**Background**

A robotics research group studies how machines learn two-handed work from people. An operator moves the robot remotely, the motion is recorded, and the robot then repeats it. The group needs a table-top humanoid upper body: two seven-axis arms with parallel grippers. It builds the robots for its own experiments and for partner labs, 60 a year.

**Goals**

- Each arm holds 4.1 kg, gripper included, at full stretch for about a minute.
- Reach from shoulder joint to fingertip is at least 550 mm. The fingertips touch the table at least 350 mm in front of the shoulders.
- Shoulder joints are 400 to 500 mm apart.
- The elbow bends at least 100° from straight, the wrist at least 75° each way.
- Every arm joint turns at 250°/s or more without load.
- Grippers open at least 75 mm. Each jaw presses with 30 N continuously and 50 N for a minute.
- A researcher can exchange any joint's drive with hand tools.

**Constraints**

- The robot takes at most 800 x 450 mm of table, arms and stop button not counted. The table may be drilled.
- Mass is at most 22 kg, so that two people can carry it.
- The labs have 24 V bench supplies that limit at 30 A, and computers that speak CAN at 1 Mbit/s.
- An emergency stop to ISO 13850 cuts all drives, stands outside the arms' reach, and never lets power return by itself.
- Use is indoors, in dry and clean rooms.
- The maker has a general prototype and small-series shop. Its suppliers cover plastics moulding and printing, casting, sheet work, welding, machining, extrusions, rubber, electronics and standard drive parts.

The designer's answer:

**1. What the arm must hold**

I hang the whole 4.1 kg (40 N) in the fingers, 150 mm beyond the wrist, although the rating includes the gripper. The arm measures 267 mm from shoulder to elbow, 196 mm to the wrist and 170 mm to the fingertips: 633 mm.

- Shoulder, arm level: 40 N x 0.613 m = 25 N m. The arm's own weight adds about 11 N m (estimate), so 36 N m.
- Elbow or upper-arm twist: 40 N x 0.346 m = 14 N m, about 17 N m with the forearm.
- Wrist bend, or forearm twist with the hand bent square: 40 N x 0.15 m = 6 N m, about 6.5 N m with the hand.

**2. Shoulder height comes from the table**

The shoulder axis stands 472.5 mm up. A straight arm then touches the table √(633² − 472.5²) = 421 mm in front. With the upper arm hanging and the forearm level, the hand points down and ends 35 mm above the table, right for picking from above.

A stand over 633 mm would let the arms hang free when switched off, but no fingertip would reach the table. I choose the reach. The forearms must therefore be laid on the table before power goes off.

**3. A stand that is screwed down**

Both loaded arms forward give 72 N m. Robot and loads weigh about 250 N, so their centre lies up to 290 mm in front of the shoulders. A free stand would need feet that far forward, where the hands work. Instead, the two feet run backward, and four M5 screws come up through the table into slot nuts. The robot would tip over the floor bar's front edge, 17.5 mm ahead of the shoulders, which takes off 4 N m, so each rear screw is lifted with 68 / 0.31 / 2 = 110 N.

The frame is 35 mm slotted aluminium profile: a 700 mm floor bar, two 420 mm columns, a 176 mm crossbar and a 45° brace behind each column. A welded frame would do the job too, but slots also hold the cable clips and the power box, and labs can add their own equipment.

**4. A drive at every joint**

Drives in the stand would make lighter arms. But a belt on an elbow pulley of 57 mm would pull with 17 / 0.0285 = 600 N, across three shoulder axes. I put a complete bought unit at each joint: motor, planetary gear, crossed-roller bearing, two encoders and driver. A failed one comes out by its screws.

| Axis | Needs, N m | Rated / peak, N m | No-load speed |
|---|---|---|---|
| Shoulder pitch, spread | 36 | 20 / 40 | 960°/s |
| Arm twist, elbow | 17 | 9 / 27 | 312°/s |
| Forearm twist | 6.5 | 3 / 7 | 1200°/s |
| Wrist bend | 6.5 | 4.5 / 10 | 330°/s |
| Wrist roll | small, load near its axis | 3 / 7 | 330°/s |

The elbow unit at the shoulder would fail, 27 against 36 N m. The forearm unit at the elbow would fail too, 7 against 17 N m.

**5. Axes that cross, and joints carried on one side**

The three shoulder axes meet in one point, which keeps the control sums simple. The wrist has one bend between two twists, with the hand's axis 5 mm beside the forearm's. With the hand straight, both twists turn about nearly the same line and the spare axis is lost.

A fork at every joint would add a second bearing and width. The elbow's bearing is ordered for 50 N m of tilt and sees 17, so one 10 mm plate carries it. At the shoulder spread, a rear cheek with a 6802 idler bearing gives the 8 mm main cheek a second support.

The upper arm is an open milled tray with an 8 mm floor. The forearm is a channel with a 6 mm floor. The wrist bracket is 7075, for reserve in a knock: its neck is only 18 x 5.5 mm and already bends at about 5.6 N m / 91 mm³ = 62 MPa.

**6. A stop for every axis**

Every arm axis meets a stop just beyond its software limit, and is zeroed against it. Shoulder spread stops on two rubber buffers. Shoulder pitch stops on a hardened screw head in an arc groove: 40 / 0.031 = 1.3 kN. Arm twist and forearm twist each stop on a lug that is one piece with the drive's housing. The elbow runs from −25° to 115°, where the 90 mm collar comes close to the elbow link. A lug for each end of travel stops it 2° further on; at full bend 1 mm is left between collar and link.

**7. A gripper with one crank**

Swinging fingers would not stay parallel. A pinion with two racks would, with even force, but its teeth lie open beside the work. I use a crank of 40 mm radius, two links, and two long carriages on a 9 mm rail. At the weakest point of travel each link has a 39 mm lever: 1.5 / 0.039 x 0.885 = 34 N a jaw at the rated 3 N m, and 57 N at a driver limit of 5 N m. With rubber pads at a friction of 0.7, that holds 2 x 57 x 0.7 = 80 N, against 40 N of payload. A limit of 4.5 N m would give only 51 N a jaw, and links and carriages take more than the 1 N to spare.

Shut, a jaw presses with up to 81 N. At the fingertip, with link and payload, this tips a carriage with 9.1 N m of its 18.6.

**8. Supply, bus and stop**

Each arm has three fused branches: 25 A for each shoulder drive, and 15 A for the other six, which take 10.4 A at rated output. One branched feed reaches the first three drives, and five short leads chain the rest. Leads run outside the drives. All but the short one within the hand are tied down, with a loop at every joint that they cross. One CAN bus serves the eight drives of an arm.

Two relays in series feed all sixteen drives, and each contact of the stop button opens one. A self-holding relay keeps power off until reset. The button stands behind the robot, about 150 mm beyond the arms' reach. Left loose, it could be pulled into their way, so two M5 screws come up through the table into its box. Where the operator works beside the robot, the box is screwed down there instead, at least 700 mm from both shoulders as seen from above; the coiled lead is long enough. A 2.2 ohm resistor takes braking energy.

**9. Making 60 a year**

Most arm pieces are needed 60 or 120 times a year. Castings would need a pattern for each shape, and the drive seats would still have to be bored.

- Frame: sawn 6063 profile; columns, feet and crossbar are tapped in the core.
- Joining and brace plates: laser-cut 5052. Front plates and links: laser-cut 6061.
- Arm structure: milled 6061, with seats bored 0.05 mm over the drives. Twist housings and collars are turned first.
- Wrist bracket, rail bridge and crank: milled 7075. Idler stub: turned 303 stainless steel.
- Elbow fairings, fingers and power box: printed PA12, for their hollow shapes. The fingers carry the most, up to 81 N of grip each.
- Pads and stop buffers: cut from NBR sheet.
- Bought: 16 drives, rails with carriages, bearings, slot nuts, dowels, resistor, stop button.

**10. Assembly and service**

1. Set each drive's bus address.
2. Join floor bar, columns and feet; add braces, plates and gussets; screw the stand to the table.
3. Build the crossbar with shoulder plates and pitch drives, and fix it on the columns with the two joining plates.
4. Fit each yoke, then the spread drive. Plug in its supply while it still stands free.
5. Fit the upper arm with the twist drive, whose supply is also plugged in while the drive stands free. Slide the rear cheek over the idler and tighten it last.
6. Add elbow link, outer fairing, elbow drive, inner fairing, bracket, collar with its drive, forearm and wrist drive.
7. Build each hand aside and screw it to the wrist drive.
8. Screw on power box and resistor, screw the stop button's box to the table, plug in and tie the leads, move every joint by hand, store the zeros, test the stop.

A drive comes out in the reverse order, with hex keys and a cutter for the cable ties.

**11. Check against the brief**

- Seven axes and parallel grippers: met.
- 4.1 kg at full stretch: torque met, 36 of 40 N m at the shoulder. Only 4 N m is left for acceleration. One minute without overheating: to be tested.
- Reach 633 mm, table reach 421 mm, shoulders 450 mm apart: met.
- Elbow 115°, wrist 90° each way: met.
- Speed: met by the drives' ratings, slowest 312°/s; the supplier must confirm the wrist's 330°/s.
- Opening 88 mm: met. Force 34 and 57 N before friction: to be tested. The test must also show that finger and drive bear the 57 N, or 81 N when shut, for the minute.
- Exchange of drives with hand tools: met.
- Table space 700 x 390 mm: met.
- Mass: met by estimate, 2 x 5.5 + 6 = 17 kg; to be weighed.
- 24 V, 30 A: met only while the computer holds each arm to a mean of 15 A, and both together under 30 A at every moment: one shoulder drive alone draws 28 A at its peak, and beyond its limit the supply lets the voltage sag. That cap on the peaks has still to be worked out. All drives cannot give rated output together. Whether both arms can hold full load at full stretch within 30 A is to be tested.
- CAN at 1 Mbit/s: met; each arm's bus is a single line of under 3 m plus the computer's lead, with a resistor at both ends, and this rate allows about 40 m.
- Emergency stop: it is screwed to the table beyond the arms' reach, at hand for an operator behind or beside the robot, cuts all drives and keeps power off until reset; conformity with ISO 13850 is missed until the brakes named below are in, because a stop that drops the arms makes a new hazard; after that it is to be tested.
- Dry, clean rooms: met; beyond bearing shields there are no seals.
- 60 a year: machining and printing suit the number, but it isn't shown yet; the machine hours for 60 x 40 = 2400 milled arm pieces a year, and the cost, have to be worked out.

One risk I don't accept:

- No drive has a brake. When power is cut the arms fall and the jaws let go, so the table below must be kept clear. A hand may still be there, so before release every drive but the wrist roll needs a brake that springs shut without power and can be freed by hand. The brakes must be light and flat enough to leave the shoulder part of its 4 N m for acceleration, and to cost the forearm twist less than its last 0.5 N m, since the gripper's brake makes the hand longer. Their kind, holding torque, size and mass have still to be worked out with the drives' supplier, so this need is missed, and the model has no brakes.

Trade-offs I accept:
- With the hand bent square across a level forearm, the forearm twist works at 6.5 of its 7 N m.
- The 48 and 46 mm wrist and hand drives are sized by estimate, and so are the other drives' lengths, hole circles and bearing ratings. Suppliers must confirm them.
- The plugs hold by friction only, so the ties must take the pull of the moving joints.

design.py (build123d, millimetres) builds the pieces and their assembly, and ends with product, the parts list, where each made piece names the folder of its shop programs. Its other words: bodies: what moves as one, the first standing still; joins: how the copies of a body hold; joints: a tree, each at 0 in the pose drawn; stops: copies that meet at the end of a range; loops: pins that close a linkage; order: each copy with the way it comes from, and how far; show: about six seconds of the product at work; stands: false if it is held, hung or bolted down; mounted: what a wall, door or bench holds; carries: the load of its use; yearly: how many are made in a year; spec: the ratings, loads, sizes and flows of such a product; drives: what moves each axis; tools: tool points with their payload; harnesses: wires and cables with their ends, holds and runs, cut to length. Part 1 of 3:

FILE: design.py
"""Two-arm research robot: two seven-axis arms with parallel grippers on a stand of slotted profile."""

import math
from collections import defaultdict
from functools import cache
from typing import NamedTuple

from build123d import *


X, Y, Z = Vector(1, 0, 0), Vector(0, 1, 0), Vector(0, 0, 1)
ORIGIN = Vector(0, 0, 0)

# ---------------------------------------------------------------- holes and screws
PITCH = {2.5: 0.45, 3: 0.5, 4: 0.7, 5: 0.8, 8: 1.25}  # ISO 261, coarse
CLEAR = {2.5: 2.9, 3: 3.4, 4: 4.5, 5: 5.5, 8: 9}  # ISO 273, medium
CAP_HEAD = {2.5: 4.5, 3: 5.5, 4: 7, 5: 8.5}  # ISO 4762
COUNTERBORE = {3: 6.5, 4: 8}
SUNK_HEAD = 2.24  # ISO 10642: head diameter over thread diameter
LEAD_IN = 0.4  # chamfer on seats and spigots
SEAT_PLAY = 0.05  # bought actuators come at their nominal size, h8, so their seats are bored this much over
DOWEL, DOWEL_PROUD = (3, 8), 3  # ISO 2338, m6
DOWEL_PRESS, PIN_PLAY = 0.01, 0.03  # reamed under a pin that stays, and over one that locates
CHIP_ROOM = 0.6  # a blind hole is drilled this much deeper than its pin needs
# Every screw in the arms' metal goes in with medium thread locker, which no join lists


class Holes(NamedTuple):
    """Like holes in one face: "plain", "counterbore", "countersink", "tap", "ream" or "seat"."""

    kind: str
    size: float  # the screw's thread, or the diameter of a plain hole, reamed hole or seat
    at: list  # middles of the mouths
    out: Vector  # the way the mouths look
    depth: float
    sink: float = 0  # how far a screw sits under the face, or the lead-in of a reamed hole
    blind: bool = False


def spot(axis, level, u, v):
    """The point at a level on an axis; u and v are the other two coordinates, in the order x, y, z."""
    return Vector(level, u, v) if axis.X else Vector(u, level, v) if axis.Y else Vector(u, v, level)


def polar(radius, angle, centre=(0, 0)):
    return centre[0] + radius * math.cos(math.radians(angle)), centre[1] + radius * math.sin(math.radians(angle))


def bolt_circle(axis, level, diameter, angles, centre=(0, 0)):
    return [spot(axis, level, *polar(diameter / 2, angle, centre)) for angle in angles]


def dowel_holes(spots, out):
    """The holes of a doweled joint: tight ones in the face that looks along out, and sliding ones in its mate."""
    return (Holes("ream", DOWEL[0] - DOWEL_PRESS, spots, out, DOWEL[1] - DOWEL_PROUD, blind=True),
            Holes("ream", DOWEL[0] + PIN_PLAY, spots, -out, DOWEL_PROUD + 0.2, blind=True))


def about(width, middle=0):
    return middle - width / 2, middle + width / 2


def every(step, start=0):
    return [start + step * k for k in range(360 // step)]


# ---------------------------------------------------------------- axes
# Arm sizes hold for the left arm hanging straight down: x outward, y to the back, z up, from each link's own joint.
SHOULDER_X = 225
UPPER_ARM = 267
FOREARM = 196
HAND = 170
PAYLOAD = 4.1  # kg, for about a minute at full stretch; the rating includes the gripper, but is all hung in the fingers here
HAND_X = 5  # the hand's axis beside the forearm's
AXES = ("shoulder pitch", "shoulder spread", "arm twist", "elbow", "forearm twist", "wrist bend", "wrist roll")
LINKS = ("stand", "yoke", "upper arm", "elbow link", "collar", "forearm", "wrist", "hand")
RANGES = ((-80, 200), (-10, 190), (-90, 90), (-25, 115), (-90, 90), (-90, 90), (-90, 90))
OVERTRAVEL = 2  # from the controller's limit to the mechanical stop
POSE = {"left": (37, 33.5, 24.5, 113, 35, -4, 0), "right": (35.5, 22, -57.5, 77.5, 71.5, -18.5, 0)}


# ---------------------------------------------------------------- actuators
class Socket(NamedTuple):
    """A socket in an actuator's drum, with its row of contacts square to the axis."""

    plug: str
    mouth: float  # from the axis
    back: float  # from the rear face
    turn: float = 0  # about the axis, from x
    beside: float = 0


class Actuator(NamedTuple):
    """A bought joint unit: outer-rotor motor, planetary gear, output bearing, two encoders and CAN driver."""

    name: str
    d: float
    body: float  # from the rear face to the front shoulder
    nose_d: float
    nose: float
    flange_d: float
    proud: float  # the output flange beyond the nose
    pilot: float  # how deep that flange sits in the next link
    output: tuple  # thread, circle, angles
    front: tuple
    rear: tuple
    pin_d: float
    sockets: tuple
    ratio: int
    rated: float
    peak: float
    rpm: int  # without load
    amps: float  # from the supply, at rated output
    tilt: int  # static moment of the crossed-roller output bearing, N m
    grams: tuple  # case, output

    @property
    def face(self):
        return self.nose + self.proud


XT60, XT30, XH = "XT60", "XT30 2+2", "JST XH 4"  # all hold by friction and pull straight out, without a latch
WELLS = {XT60: (15.9, 8.6, 8), XT30: (20.6, 5.6, 6), XH: (12.7, 6.1, 5)}  # a socket's width, height and depth
XT60_PINS = (4.2, 7.2)  # diameter and pitch
SOCKET_RELIEF = (4, 1.2)  # the drum is cut back this far beside and over a socket's mouth
POD_WALL, POD_MOUTH, POD_PITCH = 1, 28.5, 6.5  # the slim units' sockets stand outside the drum, which motor and gear fill
# Lengths, hole circles, sockets, masses and tilting moments are estimates for units of these diameters
LARGE = Actuator("Large actuator", 90, 40, 74, 6, 50, 4, 2, (4, 38, every(60)), (4, 62, every(60)), (3, 80, every(30, 15)), 4,
                 (Socket(XT60, 36, 12, beside=10), Socket(XH, 41, 12, beside=-11)), 9, 20, 40, 160, 14, 200, (660, 140))
MEDIUM = Actuator("Medium actuator", 57, 45, 40, 5, 35, 3, 2, (3, 27, every(60)), (3, 50, every(60, 30)), (), 3,
                  tuple(Socket(XT30, 26, 4, turn) for turn in (-32, 32)), 40, 9, 27, 52, 2.5, 50, (305, 60))
SMALL = MEDIUM._replace(name="Small actuator", d=56, body=32, sockets=tuple(s._replace(mouth=23.5, back=7) for s in MEDIUM.sockets),
                        ratio=10, rated=3, peak=7, rpm=200, grams=(240, 50))
SOCKET_SPLAY = 30  # J3 and J5 are set round by half a screw's pitch, so that one socket looks at a window
# The two slim units have a 40 mm motor and two planetary stages, 36:1 at 85%. The wrist's 12 mm stack gives 0.15 N m rated and 0.42 at peak,
# so 4.6 and 12.9 at the output; the hand's 8 mm stack gives 0.1 and 0.28, so 3.1 and 8.6. Their gears limit the peaks to 10 and 7
WRIST = Actuator("Wrist actuator", 48, 32, 32, 6, 28, 2.5, 1, (3, 21, every(90, 45)), (2.5, 40, every(90, 45)), (3, 38, every(120, 60)), 3,
                 tuple(Socket(XT30, POD_MOUTH, 4 + k * POD_PITCH) for k in (0, 1)), 36, 4.5, 10, 55, 1.3, 25, (195, 30))
HAND_UNIT = WRIST._replace(name="Hand actuator", d=46, body=20, rear=(), rated=3, peak=7, amps=0.8, tilt=20, grams=(135, 25))
TERMINATOR_PROUD = 10  # the plug that ends the bus stands this far out of its socket
WRIST_SEAM = 13  # between gear and motor, behind the front shoulder
WRIST_VENT, WRIST_VENT_ANGLES = (10, 5.6, 5, 8), (153, 207)  # width, height, depth, from the rear face
SETUP_PORT = (20, 3.5, 5, 7.5)  # slot for the medium unit's serial socket and lamp: width, height, depth, from the rear face
CASE_SEAM, SEAM = 2.5, (0.8, 0.4)  # the large unit's front cover ends here; a seam's width and depth
THREAD_DEPTH = 8  # in cases and outputs
PIN_ANGLES, PIN_PROUD = (90, 270), 2.5
REAR_BOSS_D, REAR_BOSS = 66, 3.8  # pilot on the large actuator's rear cover
REAR_SEAT = 4
STOP_GROOVE_DEPTH = 4  # J1 stops on the head of a class 12.9 screw, which stands 3.5 deep in a groove: 1.3 kN at peak torque
LUG_R, LUG_WIDE, LUG_ARC, LUG_HIGH = 23.5, 5, 10, 4.5  # J3 and J5 stop on a lug, in one with the housing
LUG_GROOVE_WIDE, LUG_GROOVE_DEPTH = 6, 3


def output_holes(unit, out, face, thickness, kind, sink=0, start=0, centre=(0, 0)):
    """How a link sits on an actuator's output: the seat centres it, one pin clocks it, screws hold it, the other pin is free. out looks at the actuator."""
    way = sum(out)
    thread, circle, angles = unit.output
    rest = thickness - unit.pilot
    pins = bolt_circle(out, face - way * unit.pilot, circle, [start + a for a in PIN_ANGLES], centre)
    screws = bolt_circle(out, face - way * thickness, circle, [start + a for a in angles], centre)
    clocking, free = (Holes(how, d, [pin], out, 4 if rest > 6 else rest, blind=rest > 6)
                      for how, d, pin in zip(("ream", "plain"), (unit.pin_d + PIN_PLAY, CLEAR[unit.pin_d]), pins))
    return (Holes("seat", unit.flange_d + SEAT_PLAY, [spot(out, face, *centre)], out, unit.pilot), clocking,
            Holes(kind, CLEAR[thread] if kind == "plain" else thread, screws, -out, rest, sink), free)


# ---------------------------------------------------------------- stand
PROFILE = 35
SLOT, SLOT_LIP, SLOT_WIDE, SLOT_SIDE, SLOT_DEEP = 8.2, 2.3, 17, 7.3, 10  # slot 8; a nut's sprung ball presses on the floor, and holds it at any height
PROFILE_CORE, PROFILE_VOID, PROFILE_VOID_PITCH, PROFILE_CORNER = 6.8, 5.5, 26, 2
HALF = PROFILE / 2
FLOOR_BAR, COLUMN, CROSSBAR, FOOT = 700, 420, 176, 290
SHOULDER_Z = PROFILE + COLUMN + HALF
BRACE_LEG = 200  # along column and foot, to the brace's outer face
BRACE = BRACE_LEG * math.sqrt(2) - PROFILE  # on its middle line
BRACE_LINE = HALF + PROFILE + BRACE_LEG - HALF * math.sqrt(2)  # y + z on that line
CORE_THREAD = 22
KEY_HOLE = 7  # reaches the end screws through the floor bar
# Four nuts in the lower slots take M5 screws that come up through the table top, whose thickness gives their length.
ANCHOR_X, ANCHOR_Y = 325, 290  # two loaded arms at full stretch lift each foot's screw with 110 N
PLATE = 5
JOINING_SCREWS = Holes("countersink", 5, [Vector(x, y, PLATE) for x in (-HALF, HALF) for y in (-HALF, HALF)], Z, PLATE)
BRACE_PLATE = [(-12, 208), (-12, 38), (21, 38), (21, 5), (210, 5), (210, 38), (40, 208)]
BRACE_WINDOW = [(10, 142), (10, 48), (130, 48), (130, 98), (84, 142)]
BRACE_ON_COLUMN = [(0, z) for z in (157, 194)]
BRACE_ON_BRACE = [(y, BRACE_LINE - y) for y in (35, 72, 165)]
BRACE_ON_FOOT = [(y, HALF) for y in (50, 180)]
BRACE_SCREWS = Holes("countersink", 5, [Vector(*p, PLATE) for p in BRACE_ON_COLUMN + BRACE_ON_BRACE + BRACE_ON_FOOT], Z, PLATE)
GUSSET_LONG, GUSSET_SHORT, GUSSET_WEB, GUSSET_TOE, GUSSET_CORNER = 48, 40, 4, 2, 5.5
GUSSET_LONG_SCREW = Holes("plain", CLEAR[5], [Vector(28, 0, PLATE)], Z, PLATE)
GUSSET_SHORT_SCREW = Holes("plain", CLEAR[5], [Vector(PLATE, 0, 27)], X, PLATE)
BRACE_GUSSET_HOLE = Holes("plain", CLEAR[5], [Vector(0, PROFILE + GUSSET_LONG_SCREW.at[0].X, PLATE)], Z, PLATE)

# ---------------------------------------------------------------- shoulder
SHOULDER_PLATE_X = (CROSSBAR / 2, CROSSBAR / 2 + 12)
SHOULDER_PLATE_WIDE, SHOULDER_PLATE_SIDE, SHOULDER_PLATE_CROWN = 90, 110, 120
J1_SEAT = Holes("seat", REAR_BOSS_D + SEAT_PLAY, [X * SHOULDER_PLATE_X[1]], X, REAR_SEAT)
J1_SCREWS = Holes("counterbore", 3, bolt_circle(X, SHOULDER_PLATE_X[0], LARGE.rear[1], every(90, 45) + [15, 165, 195, 345]), -X, 12, 2)
CROSSBAR_SCREW = Holes("countersink", 8, [X * (SHOULDER_PLATE_X[1] - REAR_SEAT)], X, 12 - REAR_SEAT)
GUSSET_THREADS = Holes("tap", 5, [Vector(SHOULDER_PLATE_X[1], 0, s * (HALF + GUSSET_SHORT_SCREW.at[0].Z)) for s in (1, -1)], X, 12)
SHOULDER_TONGUE = (8, 76)  # the lead that leaves J1 is tied to it: width, reach

YOKE_X, YOKE_PILOT = (-78.5, -67), 3.5
YOKE_THICK = YOKE_X[1] - YOKE_X[0]
YOKE_BACK, YOKE_HIGH, YOKE_CORNER = 40, 110, 8
CHEEK_Y = (-37.5, -29.5)
CHEEK_R, CHEEK_RIB, CHEEK_RIB_Y = 51, 5.5, -11
CHEEK_LIP, CHEEK_LIP_Y = 3.5, -1  # each rib goes on as a thinner lip
CHEEK_WALL, CHEEK_GAP, CHEEK_GAP_Y = 13, 56, -24  # end wall, lowered for the J2 plugs
CHEEK_NOTCH_X = (-54, -28)  # in the upper rib: fingers reach the J2 plugs here
CHEEK_BOSS_D, CHEEK_BOSS = 16, 3
REAR_CHEEK_Y, REAR_CHEEK_ROOT, REAR_CHEEK_R = (32, 38), 58, 18
REAR_CHEEK_WINDOW = (-56.5, 19, 32)  # middle, length, width
YOKE_TONGUE, REAR_CHEEK_GAP = (6, 64), 16  # the J2 lead is tied to the tongue: width, reach
YOKE_OUTPUT = output_holes(LARGE._replace(pilot=YOKE_PILOT), -X, YOKE_X[0], YOKE_THICK, "counterbore", 4.5, start=90)
CHEEK_SPOTS = [(-30.5, -30), (-30.5, 30), (-17, -40), (-17, 40)]
CHEEK_SCREWS = Holes("counterbore", 4, [spot(X, YOKE_X[0], *p) for p in CHEEK_SPOTS], -X, YOKE_THICK, 6.5)
CHEEK_DOWELS = dowel_holes([Vector(YOKE_X[1], CHEEK_SPOTS[0][0], z) for z in (-43, 43)], -X)
CHEEK_THREADS = Holes("tap", 4, [spot(X, YOKE_X[1], *p) for p in CHEEK_SPOTS], -X, 8.5, blind=True)
J2_SEAT = Holes("seat", REAR_BOSS_D + SEAT_PLAY, [Y * CHEEK_Y[1]], Y, REAR_SEAT)
J2_SCREWS = Holes("counterbore", 3, bolt_circle(Y, CHEEK_Y[0], LARGE.rear[1], every(60, 45)[:5]), -Y, 8, 3.5)
# J2 stops with the upper arm's side walls on two rubber buffers, and in a hard fall on the yoke base's edges behind them
BUFFER, BUFFER_CORNER, BUFFER_THICK, BUFFER_SUNK, BUFFER_ROOM = (16, 12), 3.3, 5, 2.5, 0.2
BUFFER_SPOTS = [(9.5, z) for z in (-45, 45)]
# The idler bearing centres the rear cheek, whose screws have 0.4 of room each way (ISO 273, coarse) and are tightened last
REAR_CHEEK_SCREWS = Holes("plain", 4.8, [Vector(YOKE_X[1] - 4.5, REAR_CHEEK_Y[1], z) for z in (-22.5, -14, 14, 22.5)], Y, 6)
REAR_CHEEK_THREADS = Holes("tap", 4, [p - Y * 6 for p in REAR_CHEEK_SCREWS.at], Y, 7.5, blind=True)
IDLER = (15, 24, 5)  # bearing 6802
IDLER_PLAY, IDLER_FLOAT = 0.02, 0.5  # the outer ring slides in its seat, G7, and stays clear of the lip
IDLER_SEAT = Holes("seat", IDLER[1] + IDLER_PLAY, [Y * REAR_CHEEK_Y[0]], -Y, IDLER[2])
IDLER_LIP_D = 21.5
REAR_CHEEK_TIE = Holes("plain", 3.4, [Vector(-28, REAR_CHEEK_Y[0], z) for z in (-4.5, 4.5)], -Y, 6)
STUB_D, STUB_PRESS, STUB_SPIGOT, STUB_COLLAR_D = 12, 0.04, 5.5, 17.5
STUB_JOURNAL = IDLER[0] + 0.005  # the middle of k5

# ---------------------------------------------------------------- upper arm
TRAY_R, TRAY_RING, TRAY_WALL = 57, 4, 4.5
TRAY_END, TRAY_END_HALF, TRAY_EAR_HALF, TRAY_EAR = -151, 50, 54, 5
TRAY_FLOOR_Y = (18.5, 26.5)
TRAY_STEP, TRAY_CROSS_WALL = -62, -71
TRAY_CROWN, TRAY_BACK = 50, 49  # the arched back and the flat along its crest
TRAY_CORNER, TROUGH_CORNER = 3, 5.5
TRAY_BOSS_R = 4.5
TRAY_BOSSES = [polar(52, a) for a in (214, 270, 326)] + [(x, -106) for x in (-46.5, 46.5)]
TRAY_BOSS_THREADS = Holes("tap", 3, [spot(Y, 0, *p) for p in TRAY_BOSSES], -Y, 8, blind=True)
TRAY_OUTPUT = output_holes(LARGE, -Y, TRAY_FLOOR_Y[0], 8, "plain")
STUB_HOLE = Holes("ream", STUB_D, [Y * (TRAY_FLOOR_Y[0] + LARGE.pilot)], -Y, 6)
TRAY_INLET = (14, -86, 32, 5)  # cable way through the cross wall: width, end, floor, radius of its mouth
TRAY_OUTLET = (24, 20, -112)  # window behind J3, for its lead and to pull its plugs: width, length, middle
TRAY_TIE = Holes("plain", 3.4, [Vector(x, TRAY_BACK, -94) for x in (-4.5, 4.5)], Y, 5)
TRAY_SADDLE = Holes("tap", 3, [Vector(0, TRAY_BACK, -144)], Y, 4.5)
HOUSING_D, HOUSING_Z = 90, (-150, -122)
HOUSING_RIM = (95, 4)  # a bead across the open side, which runs out at the tray's ears: diameter, width
J3_SHOULDER = -157
MOUNT_FLOOR = 4  # the wall that an actuator's front shoulder is screwed to
HOUSING_NOSE_D, HOUSING_FRONT = 64, J3_SHOULDER - MOUNT_FLOOR
HOUSING_POCKET = (37.5, 9, 24, 240)  # radius, width, depth, arc
HOUSING_ANGLES, HOUSING_ROWS, HOUSING_SCREW_R = (55, 125), (-142, -129), 51.5
HOUSING_THREADS = [Holes("tap", 5, [Vector(*polar(HOUSING_D / 2, a), z) for z in HOUSING_ROWS], Vector(polar(1, a)), 11, blind=True) for a in HOUSING_ANGLES]
HOUSING_SCREWS = [Holes("countersink", 5, [Vector(*polar(HOUSING_SCREW_R + 2, a), z) for z in HOUSING_ROWS], Vector(polar(1, a)), 9, 2) for a in HOUSING_ANGLES]
J3_SEAT = Holes("seat", MEDIUM.d + SEAT_PLAY, [Z * HOUSING_Z[1]], Z, HOUSING_Z[1] - J3_SHOULDER)
J3_SCREWS = Holes("countersink", 3, bolt_circle(Z, HOUSING_FRONT, MEDIUM.front[1], every(60, 90)), -Z, MOUNT_FLOOR)

# ---------------------------------------------------------------- elbow
ELBOW = (0, -UPPER_ARM)
ELBOW_STOP = RANGES[3][1] + OVERTRAVEL
ELBOW_FLANGE_Z, ELBOW_FLANGE_R, ELBOW_FLANGE_Y, ELBOW_FLANGE_FLATS = (-171, -163), 34, -4, 64
ELBOW_FLANGE_OUTPUT = output_holes(MEDIUM, Z, ELBOW_FLANGE_Z[1], 8, "plain", start=90)
ELBOW_PLATE_X, ELBOW_R = (15, 25), 45
ELBOW_NECK_Y, ELBOW_NECK_BLEND = (-20, 14), 20
ELBOW_PAD = (33, -14, 7, 13)  # foot on the plate's outer face: to x, from y, to y, length
ELBOW_SPOTS = [(20, -15.5), (20, 9.5), (28, -8), (28, 1)]
ELBOW_SCREWS = Holes("counterbore", 4, [Vector(*p, ELBOW_FLANGE_Z[1]) for p in ELBOW_SPOTS], Z, 8, 3.5)
ELBOW_THREADS = Holes("tap", 4, [Vector(*p, ELBOW_FLANGE_Z[0]) for p in ELBOW_SPOTS], Z, 9, blind=True)
ELBOW_DOWELS = dowel_holes([Vector(sum(ELBOW_PLATE_X) / 2, y, ELBOW_FLANGE_Z[0]) for y in (-9, 3)], Z)
J4_SHOULDER = ELBOW_PLATE_X[1] - MOUNT_FLOOR
J4_SEAT = Holes("seat", MEDIUM.d + SEAT_PLAY, [spot(X, ELBOW_PLATE_X[0], *ELBOW)], -X, J4_SHOULDER - ELBOW_PLATE_X[0])
J4_SCREWS = Holes("countersink", 3, bolt_circle(X, ELBOW_PLATE_X[1], *MEDIUM.front[1:], ELBOW), X, MOUNT_FLOOR)
ELBOW_LUG = (23, 8, 7, 8)  # J4's two stops, which meet the bracket's flanks: place along the flank, length, width, height
RIM_START = 6
RIM_THREADS = Holes("tap", 3, bolt_circle(X, ELBOW_PLATE_X[1], 78, every(45, RIM_START), ELBOW), X, 10)
# The fairing's sections: z, x from and to, y from and to, fullness (2 is an ellipse).
FAIRING = [(-152, -42, 42, -42, 42, 2), (-162, -42, 42, -42, 39, 2), (-174, -41, 41, -42, 32, 2.1), (-188, -39, 40, -43, 24, 2.4),
           (-202, -37, 39, -43, 18, 2.8), (-214, -36, 39, -44, 16, 3), (-226, -36, 39, -44, 21, 3), (-236, -36, 39, -44, 31, 3)]
FAIRING_WALL = 2.5
OUTER_SCOOP = [(43, -183), (31, -195), (26, -211)]  # x, z
INNER_SCOOP = [(-44, -190), (-10, -205), (12, -235)]
COVER_END = -209
FAIRING_VENT = ((6, 30), (-ELBOW_R, 0), (-164.5, -162))  # a slit in the front, across the seam: x, y, z
COLLAR_ROOM = 1.5  # here its front is hollowed, so that the collar reaches full bend
SHELL_FLANGE_X, CAP_D, CAP_END = 11, 66, -27
CAP_WINDOW = (14, 22)  # the cap is open behind, where fingers take both J4 plugs: from y, length
SHELL_SEAM = (43.5, 1, 0.8)  # an eight-sided seam round the cap: radius of its corners, width, depth
RIM_SCREWS = Holes("plain", CLEAR[3], [Vector(SHELL_FLANGE_X, p.Y, p.Z) for p in RIM_THREADS.at], -X, 4)
COVER_SCREWS = Holes("counterbore", 3, [Vector(ELBOW_PLATE_X[0], y, -189) for y in (-13, 5)], -X, 10, 2)
INSERT_D, INSERT_LENGTH = 4, 4
CAP_TIE = spot(X, CAP_END, *polar(25, 45, ELBOW))
NECK_TIE = Vector(5, 16, -212)
TIE_BRIDGE = (8, 8, 3.5)

BRACKET_X, BRACKET_R, BRACKET_WIDE = (27, 43), 20, 44
BRACKET_OUTPUT = output_holes(MEDIUM, -X, BRACKET_X[0], 16, "counterbore", 4)
COLLAR_D, COLLAR_Z, COLLAR_WALL, COLLAR_SEAM = 90, (-82, -46), 3, -59
J5_SHOULDER, J5_SOCKETS = COLLAR_Z[0] + MOUNT_FLOOR, 156
COLLAR_POCKET = (29, 250)  # depth, arc
COLLAR_WINDOW, COLLAR_WINDOW_CORNER = (28, 7, -53), 2.7  # width, height, middle
COLLAR_CIRCLE, COLLAR_ANGLES = 70, (-24, 0, 24)
COLLAR_SCREWS = Holes("counterbore", 4, bolt_circle(Z, COLLAR_Z[0], COLLAR_CIRCLE, COLLAR_ANGLES), -Z, 36, 4.5)
BRACKET_THREADS = Holes("tap", 4, bolt_circle(Z, COLLAR_Z[1], COLLAR_CIRCLE, COLLAR_ANGLES), -Z, 10, blind=True)
BRACKET_DOWELS = dowel_holes([Vector(38, y, COLLAR_Z[1]) for y in (-11, 11)], -Z)
J5_SEAT = Holes("seat", SMALL.d + SEAT_PLAY, [Z * COLLAR_Z[1]], Z, COLLAR_Z[1] - J5_SHOULDER)
J5_SCREWS = Holes("countersink", 3, bolt_circle(Z, COLLAR_Z[0], SMALL.front[1], every(60, J5_SOCKETS)), -Z, MOUNT_FLOOR)
COLLAR_TIE_ANGLE, COLLAR_TIE_Z = 195, -55
COLLAR_TIE = [Holes("plain", 3.4, [Vector(*polar(COLLAR_D / 2, a), COLLAR_TIE_Z)], Vector(polar(1, a)), COLLAR_WALL + 1) for a in about(13, COLLAR_TIE_ANGLE)]
COLLAR_SADDLE = Holes("tap", 3, [Vector(*polar(COLLAR_D / 2, 165), -72)], Vector(polar(1, 165)), 3.5)

# ---------------------------------------------------------------- forearm and wrist
WRIST_AT = (0, -FOREARM)
FOREARM_FLANGE_Z, FOREARM_FLANGE_R = (-93, -84), 41.5
FOREARM_X, FOREARM_HALF, FOREARM_NOSE_R = (19, 25), 33, 23.5
FOREARM_INSIDE = (26.5, 20)  # half the channel's width at its root and at the wrist
FOREARM_EDGE = [(-18, -93), (2, -135), (14, -180)]  # x, z along the side webs
FOREARM_OUTPUT = output_holes(SMALL, Z, FOREARM_FLANGE_Z[1], 9, "counterbore", 3)
FOREARM_SPOTS = [(x, y) for x in (-9.5, 18) for y in (-29.8, 29.8)]
FOREARM_SCREWS = Holes("counterbore", 3, [Vector(*p, FOREARM_FLANGE_Z[1]) for p in FOREARM_SPOTS], Z, 9, 5.5)
FOREARM_THREADS = Holes("tap", 3, [Vector(*p, FOREARM_FLANGE_Z[0]) for p in FOREARM_SPOTS], Z, 7.5, blind=True)
FOREARM_DOWELS = dowel_holes([Vector(4, y, FOREARM_FLANGE_Z[0]) for y in (-29.5, 29.5)], Z)
J6_SHOULDER = FOREARM_X[0] - WRIST.body
J6_PINS = Holes("ream", WRIST.pin_d + PIN_PLAY, bolt_circle(X, FOREARM_X[0], WRIST.rear[1], (0, 180), WRIST_AT), -X, PIN_PROUD + 0.5, blind=True)
J6_SCREWS = Holes("countersink", 3, bolt_circle(X, FOREARM_X[1], WRIST.rear[1], every(120, 30), WRIST_AT), X, 6)
# J6 stops with the bracket's tail on a step in each edge of the forearm: 390 N and 40 MPa at peak torque
FOREARM_STEP = (27, 4, 24, 1.6)  # height off the axis, length of its flat, whole length, radius of the relief at its root
FOREARM_TIE = Holes("tap", 3, [Vector(FOREARM_X[0], 0, -133)], -X, 3.9, blind=True)
WRIST_X, WRIST_R, WRIST_NECK = (-26, -20.5), 17, 18
WRIST_FOOT_Z, WRIST_FOOT_WIDE = (-30, -25), 28
WRIST_TAIL = (19, 24)  # reach from the hand's axis, and width; its corners pass inside the ring's lugs
WRIST_FOOT = [(WRIST_X[1], -WRIST_NECK / 2), (HAND_X, -WRIST_FOOT_WIDE / 2), (HAND_X, WRIST_FOOT_WIDE / 2), (WRIST_X[1], WRIST_NECK / 2)]
WRIST_COVE = 5  # in the corner that carries the hand
WRIST_OUTPUT = output_holes(WRIST, X, WRIST_X[1], 5.5, "countersink")
WRIST_EYE = Holes("plain", 8, [X * WRIST_X[0]], -X, 4.5)
WRIST_FOOT_OUTPUT = output_holes(HAND_UNIT, -Z, WRIST_FOOT_Z[0], 5, "countersink", centre=(HAND_X, 0))

# ---------------------------------------------------------------- hand
J7_SHOULDER, GRIP_SHOULDER = -37.5, -78
RING_Z, RING_R = (-43, J7_SHOULDER + HAND_UNIT.nose), 27.5
RING_TONGUE = (8, 52)  # the J7 lead is tied to it: width, reach
SIDE_X, SIDE_WIDE = (26, 31), 20
SIDE_SPOTS = [(0, -34.5), (-6.5, -40), (6.5, -40)]
SIDE_SCREWS = [Holes("plain", CLEAR[2.5], [spot(X, SIDE_X[1], *p) for p in spots], X, 5) for spots in (SIDE_SPOTS[:1], SIDE_SPOTS[1:])]
# Two dowels carry each side plate's moment, 420 N each at the wrist's peak torque; the screws only clamp.
RING_DOWELS = [dowel_holes([Vector(s * SIDE_X[0], y, SIDE_SPOTS[0][1]) for y in (-6, 6)], X * s) for s in (1, -1)]
RING_THREADS = [Holes("tap", 2.5, [spot(X, s * SIDE_X[0], *p) for p in spots], X * s, depth)
                for s in (1, -1) for spots, depth in ((SIDE_SPOTS[:1], 10), (SIDE_SPOTS[1:], 4.5))]
J7_SEAT = Holes("seat", HAND_UNIT.d + SEAT_PLAY, [Z * RING_Z[0]], -Z, J7_SHOULDER - RING_Z[0])
J7_SCREWS = Holes("countersink", 2.5, bolt_circle(Z, RING_Z[1], *HAND_UNIT.front[1:]), Z, HAND_UNIT.nose)
# J7 stops on two lugs, in one with the ring, whose ends lie flat on the bracket's neck: 330 N and 40 MPa at peak torque
RING_LUG = (23.5, 27, 35, 3.5)  # inner and outer radius, the angle at which it starts, height
NOSE_ROOM = 0.5  # round an actuator's nose, on the diameter
THIN_PLATE, FRONT_PLATE_R = 3, 26
GRIP_SCREWS = Holes("countersink", 2.5, bolt_circle(Z, THIN_PLATE, *HAND_UNIT.front[1:]), Z, THIN_PLATE)
BRIDGE_SPOTS = [(s * sum(SIDE_X) / 2, y) for s in (1, -1) for y in (-6, 6)]
SIDE_THREADS = Holes("tap", 2.5, [Vector(*p, GRIP_SHOULDER) for p in BRIDGE_SPOTS[:2]], -Z, 6, blind=True)
BRIDGE_LENGTH = 173  # so that long carriages have the whole travel
BRIDGE_WIDE, BRIDGE_CORNER, BRIDGE_Z, BRIDGE_STOP_Z = 10, 1.5, (-93.5, -89.5), -100
BRIDGE_SCREWS = Holes("countersink", 2.5, [Vector(*p, BRIDGE_Z[0]) for p in BRIDGE_SPOTS], -Z, 12.5)
RAIL_LENGTH, RAIL_WIDE, RAIL_HIGH, RAIL_WAIST, RAIL_PITCH, RAIL_SINK = 165, 9, 6.5, 7.4, 20, 3.5  # miniature rail, size 9
RAIL_HOLE, RAIL_HEAD, RAIL_TRACK = 3.5, 6, (3, 3.8, 4.4, 5.2)
CARRIAGE_LENGTH, CARRIAGE_BLOCK, CARRIAGE_WIDE, CARRIAGE_Z, CARRIAGE_HOLES, CARRIAGE_THREAD = 39.9, 29.9, 20, (2, 10), (16, 15), 3  # MGN9H
RAIL_THREADS = Holes("tap", 3, [Vector(k * RAIL_PITCH, 0, BRIDGE_Z[0]) for k in (-3.5, -2.5, -0.5, 0.5, 2.5, 3.5)], -Z, BRIDGE_Z[1] - BRIDGE_Z[0])
JAW_TRAVEL, CARRIAGE_X = 44, 20.3
BRIDGE_STOP_X = CARRIAGE_X + JAW_TRAVEL + CARRIAGE_LENGTH / 2
CRANK_R, CRANK_Z, CRANK_HUB_R, CRANK_WIDE = 40, (-89, -85.5), 17, 11
# Each jaw presses with 34 to 49 N at rated torque. For the payload's minute the driver allows 5 N m, and never more: 57 to 81 N a jaw,
# which holds 80 N at a friction of 0.7. A grip at the very fingertip (5.9), the link beside the rail (1.7) and the payload (1.5) together
# tip a carriage with 9.1 N m, of the 18.6 that it bears.
GRIP_TORQUE = 5
CRANK_SHUT = 250
LINK_Z, LINK_EYE, LINK_WAIST = (-95, -92), 12, 7
PIVOT, PIVOT_FLANGE, PIVOT_PRESS = (3, 7, 3), (8.1, 0.8), 0.01  # flanged bearing F683, seats N7
PIVOT_BOSS_D = 4.6  # bears on the inner ring only
PIVOT_COLLAR_D, PIVOT_GAP = 9, 0.5  # a link's eye is caught between its bearing's flange and this collar, or the jaw's cheek
CRANK_OUTPUT = output_holes(HAND_UNIT, Z, CRANK_Z[1], 3.5, "countersink")
CRANK_THREADS = Holes("tap", 3, bolt_circle(Z, LINK_Z[1] - PIVOT_FLANGE[1], 2 * CRANK_R, (0, 180)), -Z, CRANK_Z[1] - LINK_Z[1] + PIVOT_FLANGE[1])
JAW_PIVOT = (26, -18)
LINK_LENGTH = math.dist(polar(CRANK_R, CRANK_SHUT), JAW_PIVOT)
JAW_OPEN = Vector(JAW_PIVOT) + X * JAW_TRAVEL
CRANK_LAG = math.acos((CRANK_R**2 + JAW_OPEN.length**2 - LINK_LENGTH**2) / (2 * CRANK_R * JAW_OPEN.length))  # behind the open jaw's pivot
CRANK_SWING = math.degrees(math.atan2(JAW_OPEN.Y, JAW_OPEN.X) - CRANK_LAG) % 360 - CRANK_SHUT
LINK_SEATS = [Holes("ream", PIVOT[1] - PIVOT_PRESS, [p], out, THIN_PLATE, 0.2) for p, out in ((ORIGIN, -Z), (Vector(LINK_LENGTH, 0, THIN_PLATE), Z))]
JAW_X, JAW_WIDE, JAW_Z = (1, 33), 46, (BRIDGE_Z[0] - CARRIAGE_Z[1] - 4, BRIDGE_Z[0] - CARRIAGE_Z[1])
JAW_SCREWS = Holes("countersink", 3, [Vector(CARRIAGE_X + a * CARRIAGE_HOLES[0] / 2, b * CARRIAGE_HOLES[1] / 2, JAW_Z[0]) for a in (1, -1) for b in (1, -1)], -Z, 4, 0.5)
JAW_CHEEK, JAW_CHEEK_Z = (28, 7), (JAW_Z[1], LINK_Z[0] - PIVOT_GAP)  # one each side of the carriage: length, thickness
JAW_EYES = [Holes("plain", 4.5, [Vector(sum(JAW_X) / 2, s * (JAW_CHEEK[1] / 2 - JAW_PIVOT[1]), sum(JAW_CHEEK_Z) / 2)], Y * s, JAW_CHEEK[1]) for s in (1, -1)]
JAW_BOSS_Z = LINK_Z[0] + PIVOT_FLANGE[1]
JAW_PIVOTS = Holes("tap", 3, [Vector(JAW_PIVOT[0], s * JAW_PIVOT[1], JAW_BOSS_Z) for s in (1, -1)], Z, JAW_BOSS_Z - JAW_Z[0])  # one for each hand
JAW_THREADS = Holes("tap", 3, [Vector(x, y, JAW_Z[0]) for x, y in ((9.5, 0), (24, -11.5), (24, 11.5))], -Z, 4)  # the first takes the grip's pull
PAD, PAD_MARGIN = 1, 0.5  # the pad covers the finger's flat, out to its tip
TOOL_Z = -150
# The finger's sections: z, height off the gripping plane, half width at that plane, half width at the rims.
FINGER = [(JAW_Z[0], 30, 12, 26), (-116, 25, 11, 20), (-130, 20, 9, 15), (-146, 14, 8, 13), (-160, 9, 7, 11), (-166, 7, 6, 9), (-HAND, 5, 3, 5)]
FINGER_WALL, FINGER_FLOOR = 2.5, 4.5
FINGER_EYE, FINGER_EYES = 2, [(17, -119), (11, -141)]  # small holes across both flanks: x, z
FINGER_SCREWS = Holes("plain", CLEAR[3], [p - Z * FINGER_FLOOR for p in JAW_THREADS.at], -Z, FINGER_FLOOR)

# ---------------------------------------------------------------- power box, stop button and cable holds
BOARD, BOARD_THICK, BOARD_Z = (100, 120), 1.6, 7
BOARD_HOLES = [(x, y) for x in about(BOARD[0] - 9) for y in about(BOARD[1] - 9)] + [(6.5, (9 - BOARD[1]) / 2)]
VOLTS, SUPPLY_AMPS, SHOULDER_FUSE, ARM_FUSE, BRAKE_FUSE, BRAKE_OHMS = 24, 30, 25, 15, 5, 2.2
BOX_WALL, BOX_HIGH, BOX_LID = 2.5, 33.5, 3
BOX = (BOARD[0] + 2 * BOX_WALL + 1, BOARD[1] + 2 * BOX_WALL + 1)
BOX_AT = Vector(PROFILE + PLATE + 1 + BOX[0] / 2, 275, 0)
BOX_EAR, BOX_EAR_Y = 5, (-48, 2)
BOX_SCREWS = Holes("plain", CLEAR[5], [Vector(HALF - BOX_AT.X, y, PROFILE + BOX_EAR) for y in (-38, -8)], Z, BOX_EAR)
# The board's lying sockets: the edge's outward way, place along it, width and height of the window.
PORTS = {"J1": (Y, -27, 19, 12), "J2": (X, -4, 18, 10), "J7": (Y, 24, 15, 10), "J8": (-Y, -36, 10, 14), "SW1": (X, 40, 6, 10)}
DECK_X, DECK_Y, DECK_Z, DECK_PLAY = -29, -17.5, 11.6, 0.3  # over one corner the lid steps down: fuses and the arms' sockets stand through it
FUSE_Y, FUSE_WINDOW = -29.5, (7.6, 17)
BOX_RIB_Y = (-40.5, -38)  # bears the board between fuses and sockets


class Outlet(NamedTuple):
    """An upright socket of the power board."""

    ref: str
    at: tuple
    window: tuple
    fuse: int = 0


XT60_WINDOW, XT30_WINDOW, XH_WINDOW = (9.2, 16.6), (6.4, 11.4), (7.8, 8.6)
OUTLETS = {"right": {"pitch": Outlet("J3", (-20.5, -48.5), XT60_WINDOW, SHOULDER_FUSE), "spread": Outlet("J4", (-8.5, -48.5), XT60_WINDOW, SHOULDER_FUSE),
                     "arm": Outlet("J5", (2, -45), XT30_WINDOW, ARM_FUSE), "bus": Outlet("J6", (44.5, -44), XH_WINDOW)},
           "left": {"pitch": Outlet("J9", (33.5, -48.5), XT60_WINDOW, SHOULDER_FUSE), "spread": Outlet("J10", (21.5, -48.5), XT60_WINDOW, SHOULDER_FUSE),
                    "arm": Outlet("J11", (11, -45), XT30_WINDOW, ARM_FUSE), "bus": Outlet("J12", (44.5, -30), XH_WINDOW)}}
STOP_TONGUE = (10, 34, 9.5)  # the stop lead is tied to the post at its end: width, reach, the post's height
RESET_NOTCH = (about(BOX_WALL, (BOX[0] - BOX_WALL) / 2), about(PORTS["SW1"][2], PORTS["SW1"][1]), (BOARD_Z + PORTS["SW1"][3], BOX_HIGH))
STOP_AT, STOP_TURN = Vector(330, 700, 0), -25  # 150 beyond the arms' reach; its coiled lead also reaches a place beside the robot
STOP_BOX, STOP_HIGH, STOP_COLLAR, STOP_HEAD, STOP_STEM, STOP_TALL, STOP_TRAVEL = 68, 53, (29.5, 11), (40, 19), 18, 92, 5
STOP_GLAND = (20, 18, 13.5)  # diameter, length, height
STOP_THREADS = Holes("tap", 5, [X * x for x in (-24, 24)], -Z, 8, blind=True)  # for screws up through the table top, like the stand's
RESISTOR, RESISTOR_LUG, RESISTOR_TAGS = (50, 15, 16), (9, 8, 2), (2, 70)  # aluminium-housed, 50 W size; the left brace plate is its heat sink
RESISTOR_AT = Vector(100, 26, PLATE)
RESISTOR_SCREWS = Holes("plain", CLEAR[3], [Vector(s * 39.7 / 2, s * 21.4 / 2, RESISTOR_LUG[2]) for s in (1, -1)], Z, RESISTOR_LUG[2])
RESISTOR_THREADS = Holes("tap", 3, [RESISTOR_AT + (p.X, p.Y) for p in RESISTOR_SCREWS.at], Z, PLATE)
SADDLE = (12, 9, 4.5)
TIE_EYE = (9, 4, 3)  # an anchor is a saddle with the tie's way beside its screw: offset, width, height
SADDLE_SCREW = Holes("countersink", 3, [Z * 3], Z, 3)
TIE_BLOCK = (12, 16, 5)
TIES_ON_BRACE, TIES_ON_COLUMN, TIE_ON_CROSSBAR = (10,), (290, 380), 56


# ================================================================ modelling helpers
def plane(axis, level):
    """A sketch plane square to an axis, with the coordinates that spot() takes."""
    return Plane.YZ.offset(level) if axis.X else Plane.XZ.offset(-level) if axis.Y else Plane.XY.offset(level)


def pull(axis, span, mode=Mode.ADD):
    """Extrudes the open sketch, which lies at span[0], to span[1]."""
    extrude(amount=span[1] - span[0], dir=axis, mode=mode)


def block(xs, ys, zs, mode=Mode.ADD):
    with Locations(tuple(sum(span) / 2 for span in (xs, ys, zs))):
        Box(*(abs(span[1] - span[0]) for span in (xs, ys, zs)), mode=mode)


def rod(axis, diameter, span, centre=(0, 0), mode=Mode.ADD):
    with Locations(Plane(spot(axis, sum(span) / 2, *centre), z_dir=axis)):
        Cylinder(diameter / 2, abs(span[1] - span[0]), mode=mode)


def outline(*points, mode=Mode.ADD):
    area = sum(a[0] * b[1] - b[0] * a[1] for a, b in zip(points, points[1:] + points[:1]))
    Polygon(*(points if area > 0 else points[::-1]), align=None, mode=mode)


def flank_angle(radius, length, half):
    """Where the tangent from the point (length, half) touches a circle."""
    return math.degrees(math.atan2(half, length) + math.acos(radius / math.hypot(length, half)))


def round_nosed(radius, length, half, angle, centre=(0, 0)):
    """A circle with two tangents that run toward angle, to a square end 2 x half wide."""
    turn, reach, touch = math.degrees(math.atan2(half, length)), math.hypot(length, half), flank_angle(radius, length, half)
    with BuildSketch() as shape:
        with BuildLine():
            nose = CenterArc(centre, radius, angle + touch, 360 - 2 * touch)
            Polyline(nose @ 1, polar(reach, angle - turn, centre), polar(reach, angle + turn, centre), nose @ 0)
        make_face()
    return shape.sketch


def arc_slot(radius, width, middle, arc):
    with BuildLine() as path:
        CenterArc((0, 0), radius, middle - arc / 2, arc)
    with BuildSketch() as shape:
        SlotArc(path.wire(), width)
    return shape.sketch


def swing(axis):
    return RANGES[axis][1] - RANGES[axis][0] + OVERTRAVEL


def stop_lug():
    return arc_slot(LUG_R, LUG_WIDE, 180, LUG_ARC)


def lug_groove(axis):
    return arc_slot(LUG_R, LUG_GROOVE_WIDE, 180, swing(axis) + LUG_ARC)


def nearest(shape, *points):
    return [shape.vertices().sort_by_distance(Vector(p))[0] for p in points]


def drill(*patterns):
    """Cuts hole patterns into the part that is being built."""
    down = (Align.CENTER, Align.CENTER, Align.MAX)
    for holes in patterns:
        size, depth = holes.size, holes.depth
        with Locations(*(Plane(p, z_dir=holes.out) for p in holes.at)):
            Cylinder((CLEAR[size] if holes.kind.startswith("counter") else size) / 2, depth, align=down, mode=Mode.SUBTRACT)
            if holes.kind == "counterbore":
                Cylinder(COUNTERBORE[size] / 2, holes.sink, align=down, mode=Mode.SUBTRACT)
            elif holes.kind == "countersink":
                rim = SUNK_HEAD * size / 2 + holes.sink
                Cone(size / 2, rim, rim - size / 2, align=down, mode=Mode.SUBTRACT)
            elif holes.kind == "seat":
                Cone(size / 2 - LEAD_IN, size / 2 + LEAD_IN, 2 * LEAD_IN, align=down, mode=Mode.SUBTRACT)
            elif holes.kind == "tap" and holes.blind:
                Cylinder((size - PITCH[size]) / 2, depth + 2 * PITCH[size], align=down, mode=Mode.SUBTRACT)
            elif holes.blind:
                Cylinder(size / 2 - (0.1 if holes.kind == "ream" else 0), depth + CHIP_ROOM, align=down, mode=Mode.SUBTRACT)
            if holes.kind == "ream" and holes.sink:
                Cone(size / 2 - holes.sink, size / 2 + holes.sink, 2 * holes.sink, align=down, mode=Mode.SUBTRACT)


def cut_seam(diameter, level):
    """A fine groove round a drum that stands on the z axis."""
    with BuildPart(mode=Mode.PRIVATE) as ring:
        rod(Z, diameter + 1, about(SEAM[0], level))
        rod(Z, diameter - 2 * SEAM[1], about(SEAM[0], level), mode=Mode.SUBTRACT)
    add(ring.part, mode=Mode.SUBTRACT)


def twin(left):
    """The right arm's piece for one of the left arm's."""
    with BuildPart() as right:
        add(left)
        mirror(about=Plane.XZ, mode=Mode.REPLACE)
    return right.part


# ================================================================ stand
@cache
def profile_section():
    floor = SLOT_WIDE / 2 - (SLOT_DEEP - SLOT_SIDE)
    side = [(HALF, SLOT / 2), (HALF - SLOT_LIP, SLOT / 2), (HALF - SLOT_LIP, SLOT_WIDE / 2), (HALF - SLOT_SIDE, SLOT_WIDE / 2), (HALF - SLOT_DEEP, floor)]
    with BuildSketch() as shape:
        RectangleRounded(PROFILE, PROFILE, PROFILE_CORNER)
        with PolarLocations(0, 4):
            outline(*side, *((u, -v) for u, v in side[::-1]), mode=Mode.SUBTRACT)
        Circle(PROFILE_CORE / 2, mode=Mode.SUBTRACT)
        with GridLocations(PROFILE_VOID_PITCH, PROFILE_VOID_PITCH, 2, 2):
            Circle(PROFILE_VOID / 2, mode=Mode.SUBTRACT)
    return shape.sketch


def core_thread(level, out):
    return Holes("tap", 8, [Z * level], out, CORE_THREAD)


def profile_bar(length, *holes):
    with BuildPart() as bar:
        extrude(profile_section(), length, dir=Z)
        drill(*holes)
    return bar.part


FLOOR_BAR_HOLES = [Holes("plain", KEY_HOLE, [out * (HALF - SLOT_DEEP) + Z * z for z in about(PROFILE, FLOOR_BAR / 2)], out, PROFILE - 2 * SLOT_DEEP) for out in (X, Y)]
CROSSBAR_HOLES = [core_thread(0, -Z), core_thread(CROSSBAR, Z)]


def make_floor_bar():
    return profile_bar(FLOOR_BAR, *FLOOR_BAR_HOLES)


def make_column():
    return profile_bar(COLUMN, core_thread(0, -Z))


def make_rear_foot():
    return profile_bar(FOOT, core_thread(0, -Z))


def make_crossbar():
    return profile_bar(CROSSBAR, *CROSSBAR_HOLES)


def make_brace():
    with BuildPart() as brace:
        extrude(profile_section(), BRACE / 2 + PROFILE, both=True)
        for end in (1, -1):
            split(bisect_by=Plane(Z * end * BRACE / 2, z_dir=(1, 0, -end)))
    return brace.part


def make_joining_plate():
    with BuildPart() as plate:
        with BuildSketch():
            RectangleRounded(2 * PROFILE, 2 * PROFILE, 2)
        extrude(amount=PLATE)
        drill(JOINING_SCREWS)
    return plate.part


def brace_plate(*more):
    with BuildPart() as plate:
        with BuildSketch() as shape:
            outline(*BRACE_PLATE)
            outline(*BRACE_WINDOW, mode=Mode.SUBTRACT)
            fillet(shape.vertices(), 3)
        extrude(amount=PLATE)
        drill(BRACE_SCREWS, BRACE_GUSSET_HOLE, *more)
    return plate.part


def make_brace_plate_left():
    return brace_plate(RESISTOR_THREADS)


def make_brace_plate_right():
    return twin(brace_plate())


def make_gusset():
    with BuildPart() as gusset:
        with BuildSketch(plane(Y, -HALF)):
            outline((0, 0), (GUSSET_LONG, 0), (GUSSET_LONG, GUSSET_TOE), (GUSSET_TOE, GUSSET_SHORT), (0, GUSSET_SHORT))
        pull(Y, about(PROFILE))
        with BuildSketch(plane(Z, PLATE)):
            with Locations((PLATE + GUSSET_LONG, 0)):
                RectangleRounded(2 * GUSSET_LONG, PROFILE - 2 * GUSSET_WEB, GUSSET_CORNER)
        pull(Z, (PLATE, GUSSET_SHORT), Mode.SUBTRACT)
        drill(GUSSET_LONG_SCREW, GUSSET_SHORT_SCREW)
    return gusset.part


# ================================================================ shoulder
def make_shoulder_plate():
    y, z = SHOULDER_PLATE_WIDE / 2, SHOULDER_PLATE_SIDE / 2
    with BuildPart() as plate:
        with BuildSketch(plane(X, SHOULDER_PLATE_X[0])) as shape:
            with BuildLine():
                for s in (1, -1):
                    ThreePointArc((s * y, s * z), (0, s * SHOULDER_PLATE_CROWN / 2), (-s * y, s * z))
                    Line((-s * y, s * z), (-s * y, -s * z))
            make_face()
            fillet(shape.vertices(), 5)
            with Locations((SHOULDER_TONGUE[1] / 2, 0)):
                RectangleRounded(*SHOULDER_TONGUE[::-1], 2)
            fillet(nearest(shape, *((y, v) for v in about(SHOULDER_TONGUE[0]))), 8.5)
        pull(X, SHOULDER_PLATE_X)
        drill(J1_SEAT, J1_SCREWS, CROSSBAR_SCREW, GUSSET_THREADS)
    return plate.part

def make_yoke_base():
    z, notch = YOKE_HIGH / 2, REAR_CHEEK_ROOT / 2 + 4
    edge = [(CHEEK_Y[0], z), (YOKE_BACK, z), (YOKE_BACK, notch), (REAR_CHEEK_Y[0], notch),
            (REAR_CHEEK_Y[0], YOKE_TONGUE[0] / 2), (YOKE_TONGUE[1], YOKE_TONGUE[0] / 2)]
    with BuildPart() as base:
        with BuildSketch(plane(X, YOKE_X[0])) as shape:
            outline(*edge, *((u, -v) for u, v in edge[::-1]))
            fillet(nearest(shape, (YOKE_BACK, z), (YOKE_BACK, -z)), YOKE_CORNER)
            fillet(nearest(shape, *((u, s * v) for u, v in edge[2:5] for s in (1, -1))), 3.5)
            fillet(shape.vertices().group_by(Axis.X)[-1], 2)
        pull(X, YOKE_X)
        with BuildSketch(plane(X, YOKE_X[0])):
            add(arc_slot(LARGE.front[1] / 2, COUNTERBORE[4], 180, swing(0)))
        extrude(amount=STOP_GROOVE_DEPTH, dir=X, mode=Mode.SUBTRACT)
        with BuildSketch(plane(X, YOKE_X[1])):
            with Locations(*BUFFER_SPOTS):
                RectangleRounded(*(size + 2 * BUFFER_ROOM for size in BUFFER), BUFFER_CORNER + BUFFER_ROOM)
        extrude(amount=BUFFER_SUNK, dir=-X, mode=Mode.SUBTRACT)
        drill(*YOKE_OUTPUT, CHEEK_SCREWS, CHEEK_DOWELS[1], REAR_CHEEK_THREADS)
    return base.part


def make_stop_buffer():
    with BuildPart() as buffer:
        with BuildSketch():
            RectangleRounded(*BUFFER, BUFFER_CORNER)
        extrude(amount=BUFFER_THICK)
    return buffer.part


@cache
def make_cheek_left():
    root, inside = YOKE_X[1], CHEEK_R - CHEEK_RIB
    with BuildPart() as cheek:
        with BuildSketch(plane(Y, CHEEK_Y[0])):
            add(round_nosed(CHEEK_R, -root, CHEEK_R, 180))
        pull(Y, CHEEK_Y)
        with BuildSketch(plane(Y, CHEEK_Y[1])):  # two ribs and the end wall
            with Locations((root / 2, 0)):
                Rectangle(-root, 2 * CHEEK_R)
            RectangleRounded(-2 * (root + CHEEK_WALL), 2 * inside, 8, mode=Mode.SUBTRACT)
        pull(Y, (CHEEK_Y[1], CHEEK_RIB_Y))
        block((root, 0), (CHEEK_GAP_Y, CHEEK_RIB_Y), about(CHEEK_GAP), Mode.SUBTRACT)
        for s in (1, -1):
            block((root, 0), (CHEEK_RIB_Y, CHEEK_LIP_Y), (s * inside, s * (inside + CHEEK_LIP)))
        block(CHEEK_NOTCH_X, (CHEEK_GAP_Y, CHEEK_LIP_Y), (0, CHEEK_R), Mode.SUBTRACT)
        rod(Y, CHEEK_BOSS_D, (CHEEK_Y[0] - CHEEK_BOSS, CHEEK_Y[0]))
        drill(J2_SEAT, J2_SCREWS, CHEEK_THREADS, CHEEK_DOWELS[0])
    return cheek.part


def make_cheek_right():
    return twin(make_cheek_left())


def make_rear_cheek():
    with BuildPart() as cheek:
        with BuildSketch(plane(Y, REAR_CHEEK_Y[0])):
            add(round_nosed(REAR_CHEEK_R, -YOKE_X[0], REAR_CHEEK_ROOT / 2, 180))
            Circle(IDLER_LIP_D / 2, mode=Mode.SUBTRACT)
            with Locations((REAR_CHEEK_WINDOW[0], 0)):
                RectangleRounded(*REAR_CHEEK_WINDOW[1:], 3.5, mode=Mode.SUBTRACT)
            with Locations((YOKE_X[0], 0)):
                Rectangle(2 * (REAR_CHEEK_WINDOW[0] - YOKE_X[0]), REAR_CHEEK_GAP, mode=Mode.SUBTRACT)
        pull(Y, REAR_CHEEK_Y)
        drill(IDLER_SEAT, REAR_CHEEK_SCREWS, REAR_CHEEK_TIE)
    return cheek.part


STUB_COLLAR = REAR_CHEEK_Y[0] - TRAY_FLOOR_Y[1] - IDLER_FLOAT


def make_idler_stub():
    with BuildPart() as stub:
        rod(Z, STUB_D + STUB_PRESS, (-STUB_SPIGOT, 0))
        rod(Z, STUB_COLLAR_D, (0, STUB_COLLAR))
        rod(Z, STUB_JOURNAL, (STUB_COLLAR, STUB_COLLAR + IDLER[2]))
        ends = stub.edges().filter_by(GeomType.CIRCLE).sort_by(Axis.Z)
        chamfer([ends[0], ends[-1]], LEAD_IN)
    return stub.part


# ================================================================ upper arm
def make_upper_arm():
    plan = round_nosed(TRAY_R, -TRAY_END, TRAY_END_HALF, 270)
    with BuildPart() as trough:  # the cradle of the twist housing, running up to the cross wall
        rod(Z, HOUSING_D, (TRAY_END, TRAY_CROSS_WALL))
        fillet(trough.edges().sort_by(Axis.Z)[-1], TROUGH_CORNER)
        split(bisect_by=Plane(Y * TRAY_FLOOR_Y[0], z_dir=Y))
    with BuildPart() as tray:
        with BuildSketch(plane(Y, 0)) as shape:
            add(plan)
            with Locations((0, TRAY_END + TRAY_EAR / 2)):
                Rectangle(2 * TRAY_EAR_HALF, TRAY_EAR)
            fillet(nearest(shape, *((x, TRAY_END + TRAY_EAR) for x in about(2 * TRAY_END_HALF))), TRAY_CORNER + 0.5)
        pull(Y, (0, TRAY_BACK))
        with BuildSketch(plane(Z, TRAY_END)):  # the arched back
            with BuildLine():
                arch = ThreePointArc((TRAY_R + 1, TRAY_FLOOR_Y[0]), (0, TRAY_CROWN), (-TRAY_R - 1, TRAY_FLOOR_Y[0]))
                Polyline(arch @ 1, (-TRAY_R - 1, 2 * TRAY_CROWN), (TRAY_R + 1, 2 * TRAY_CROWN), arch @ 0)
            make_face()
        pull(Z, (TRAY_END, TRAY_R), Mode.SUBTRACT)
        block(about(2 * TRAY_R), (TRAY_FLOOR_Y[1], TRAY_BACK), (TRAY_STEP, TRAY_R), Mode.SUBTRACT)
        with BuildSketch(plane(Y, 0)) as pockets:  # inside the ring, and between the side walls
            add(round_nosed(TRAY_R - TRAY_WALL, 10 - TRAY_END, TRAY_END_HALF - TRAY_WALL, 270))
            Circle(TRAY_R, mode=Mode.SUBTRACT)
            Circle(TRAY_R - TRAY_RING)
            with Locations(*TRAY_BOSSES):
                Circle(TRAY_BOSS_R, mode=Mode.SUBTRACT)
            offset(amount=-TRAY_CORNER)
            offset(amount=TRAY_CORNER)
        pull(Y, (0, TRAY_FLOOR_Y[0]), Mode.SUBTRACT)
        add(trough.part, mode=Mode.SUBTRACT)
        with BuildSketch(plane(Y, TRAY_INLET[2])) as ways:
            with Locations((0, TRAY_STEP)):
                SlotOverall(2 * (TRAY_STEP - TRAY_INLET[1]), TRAY_INLET[0], rotation=90)
                Rectangle(3 * TRAY_INLET[0], TRAY_INLET[0], align=(Align.CENTER, Align.MIN))
            fillet(nearest(ways, *((x, TRAY_STEP) for x in about(TRAY_INLET[0]))), TRAY_INLET[3])
            with Locations((0, TRAY_OUTLET[2])):
                RectangleRounded(*TRAY_OUTLET[:2], 4.5)
        pull(Y, (TRAY_INLET[2], TRAY_BACK), Mode.SUBTRACT)
        drill(*TRAY_OUTPUT, STUB_HOLE, TRAY_BOSS_THREADS, TRAY_TIE, TRAY_SADDLE, *HOUSING_SCREWS)
    return tray.part


@cache
def make_twist_housing_left():
    radius, width, depth, arc = HOUSING_POCKET
    with BuildPart() as housing:
        rod(Z, HOUSING_D, HOUSING_Z)
        chamfer(housing.edges().sort_by(Axis.Z)[-1], LEAD_IN)
        with BuildSketch(plane(Z, HOUSING_Z[0])):
            Circle(HOUSING_RIM[0] / 2)
            Rectangle(HOUSING_D, HOUSING_D, align=(Align.CENTER, Align.MAX), mode=Mode.INTERSECT)
        extrude(amount=HOUSING_RIM[1], dir=Z)
        rod(Z, HOUSING_NOSE_D, (HOUSING_FRONT, HOUSING_Z[0]))
        rod(Z, MEDIUM.nose_d + NOSE_ROOM, (HOUSING_FRONT, J3_SHOULDER), mode=Mode.SUBTRACT)
        with BuildSketch(plane(Z, HOUSING_Z[0])):
            add(arc_slot(radius, width, 270, arc))
        extrude(amount=depth, dir=Z, mode=Mode.SUBTRACT)
        with BuildSketch(plane(Z, HOUSING_FRONT)):
            add(stop_lug())
        extrude(amount=LUG_HIGH, dir=-Z)
        drill(J3_SEAT, J3_SCREWS, *HOUSING_THREADS)
    return housing.part


def make_twist_housing_right():
    return twin(make_twist_housing_left())
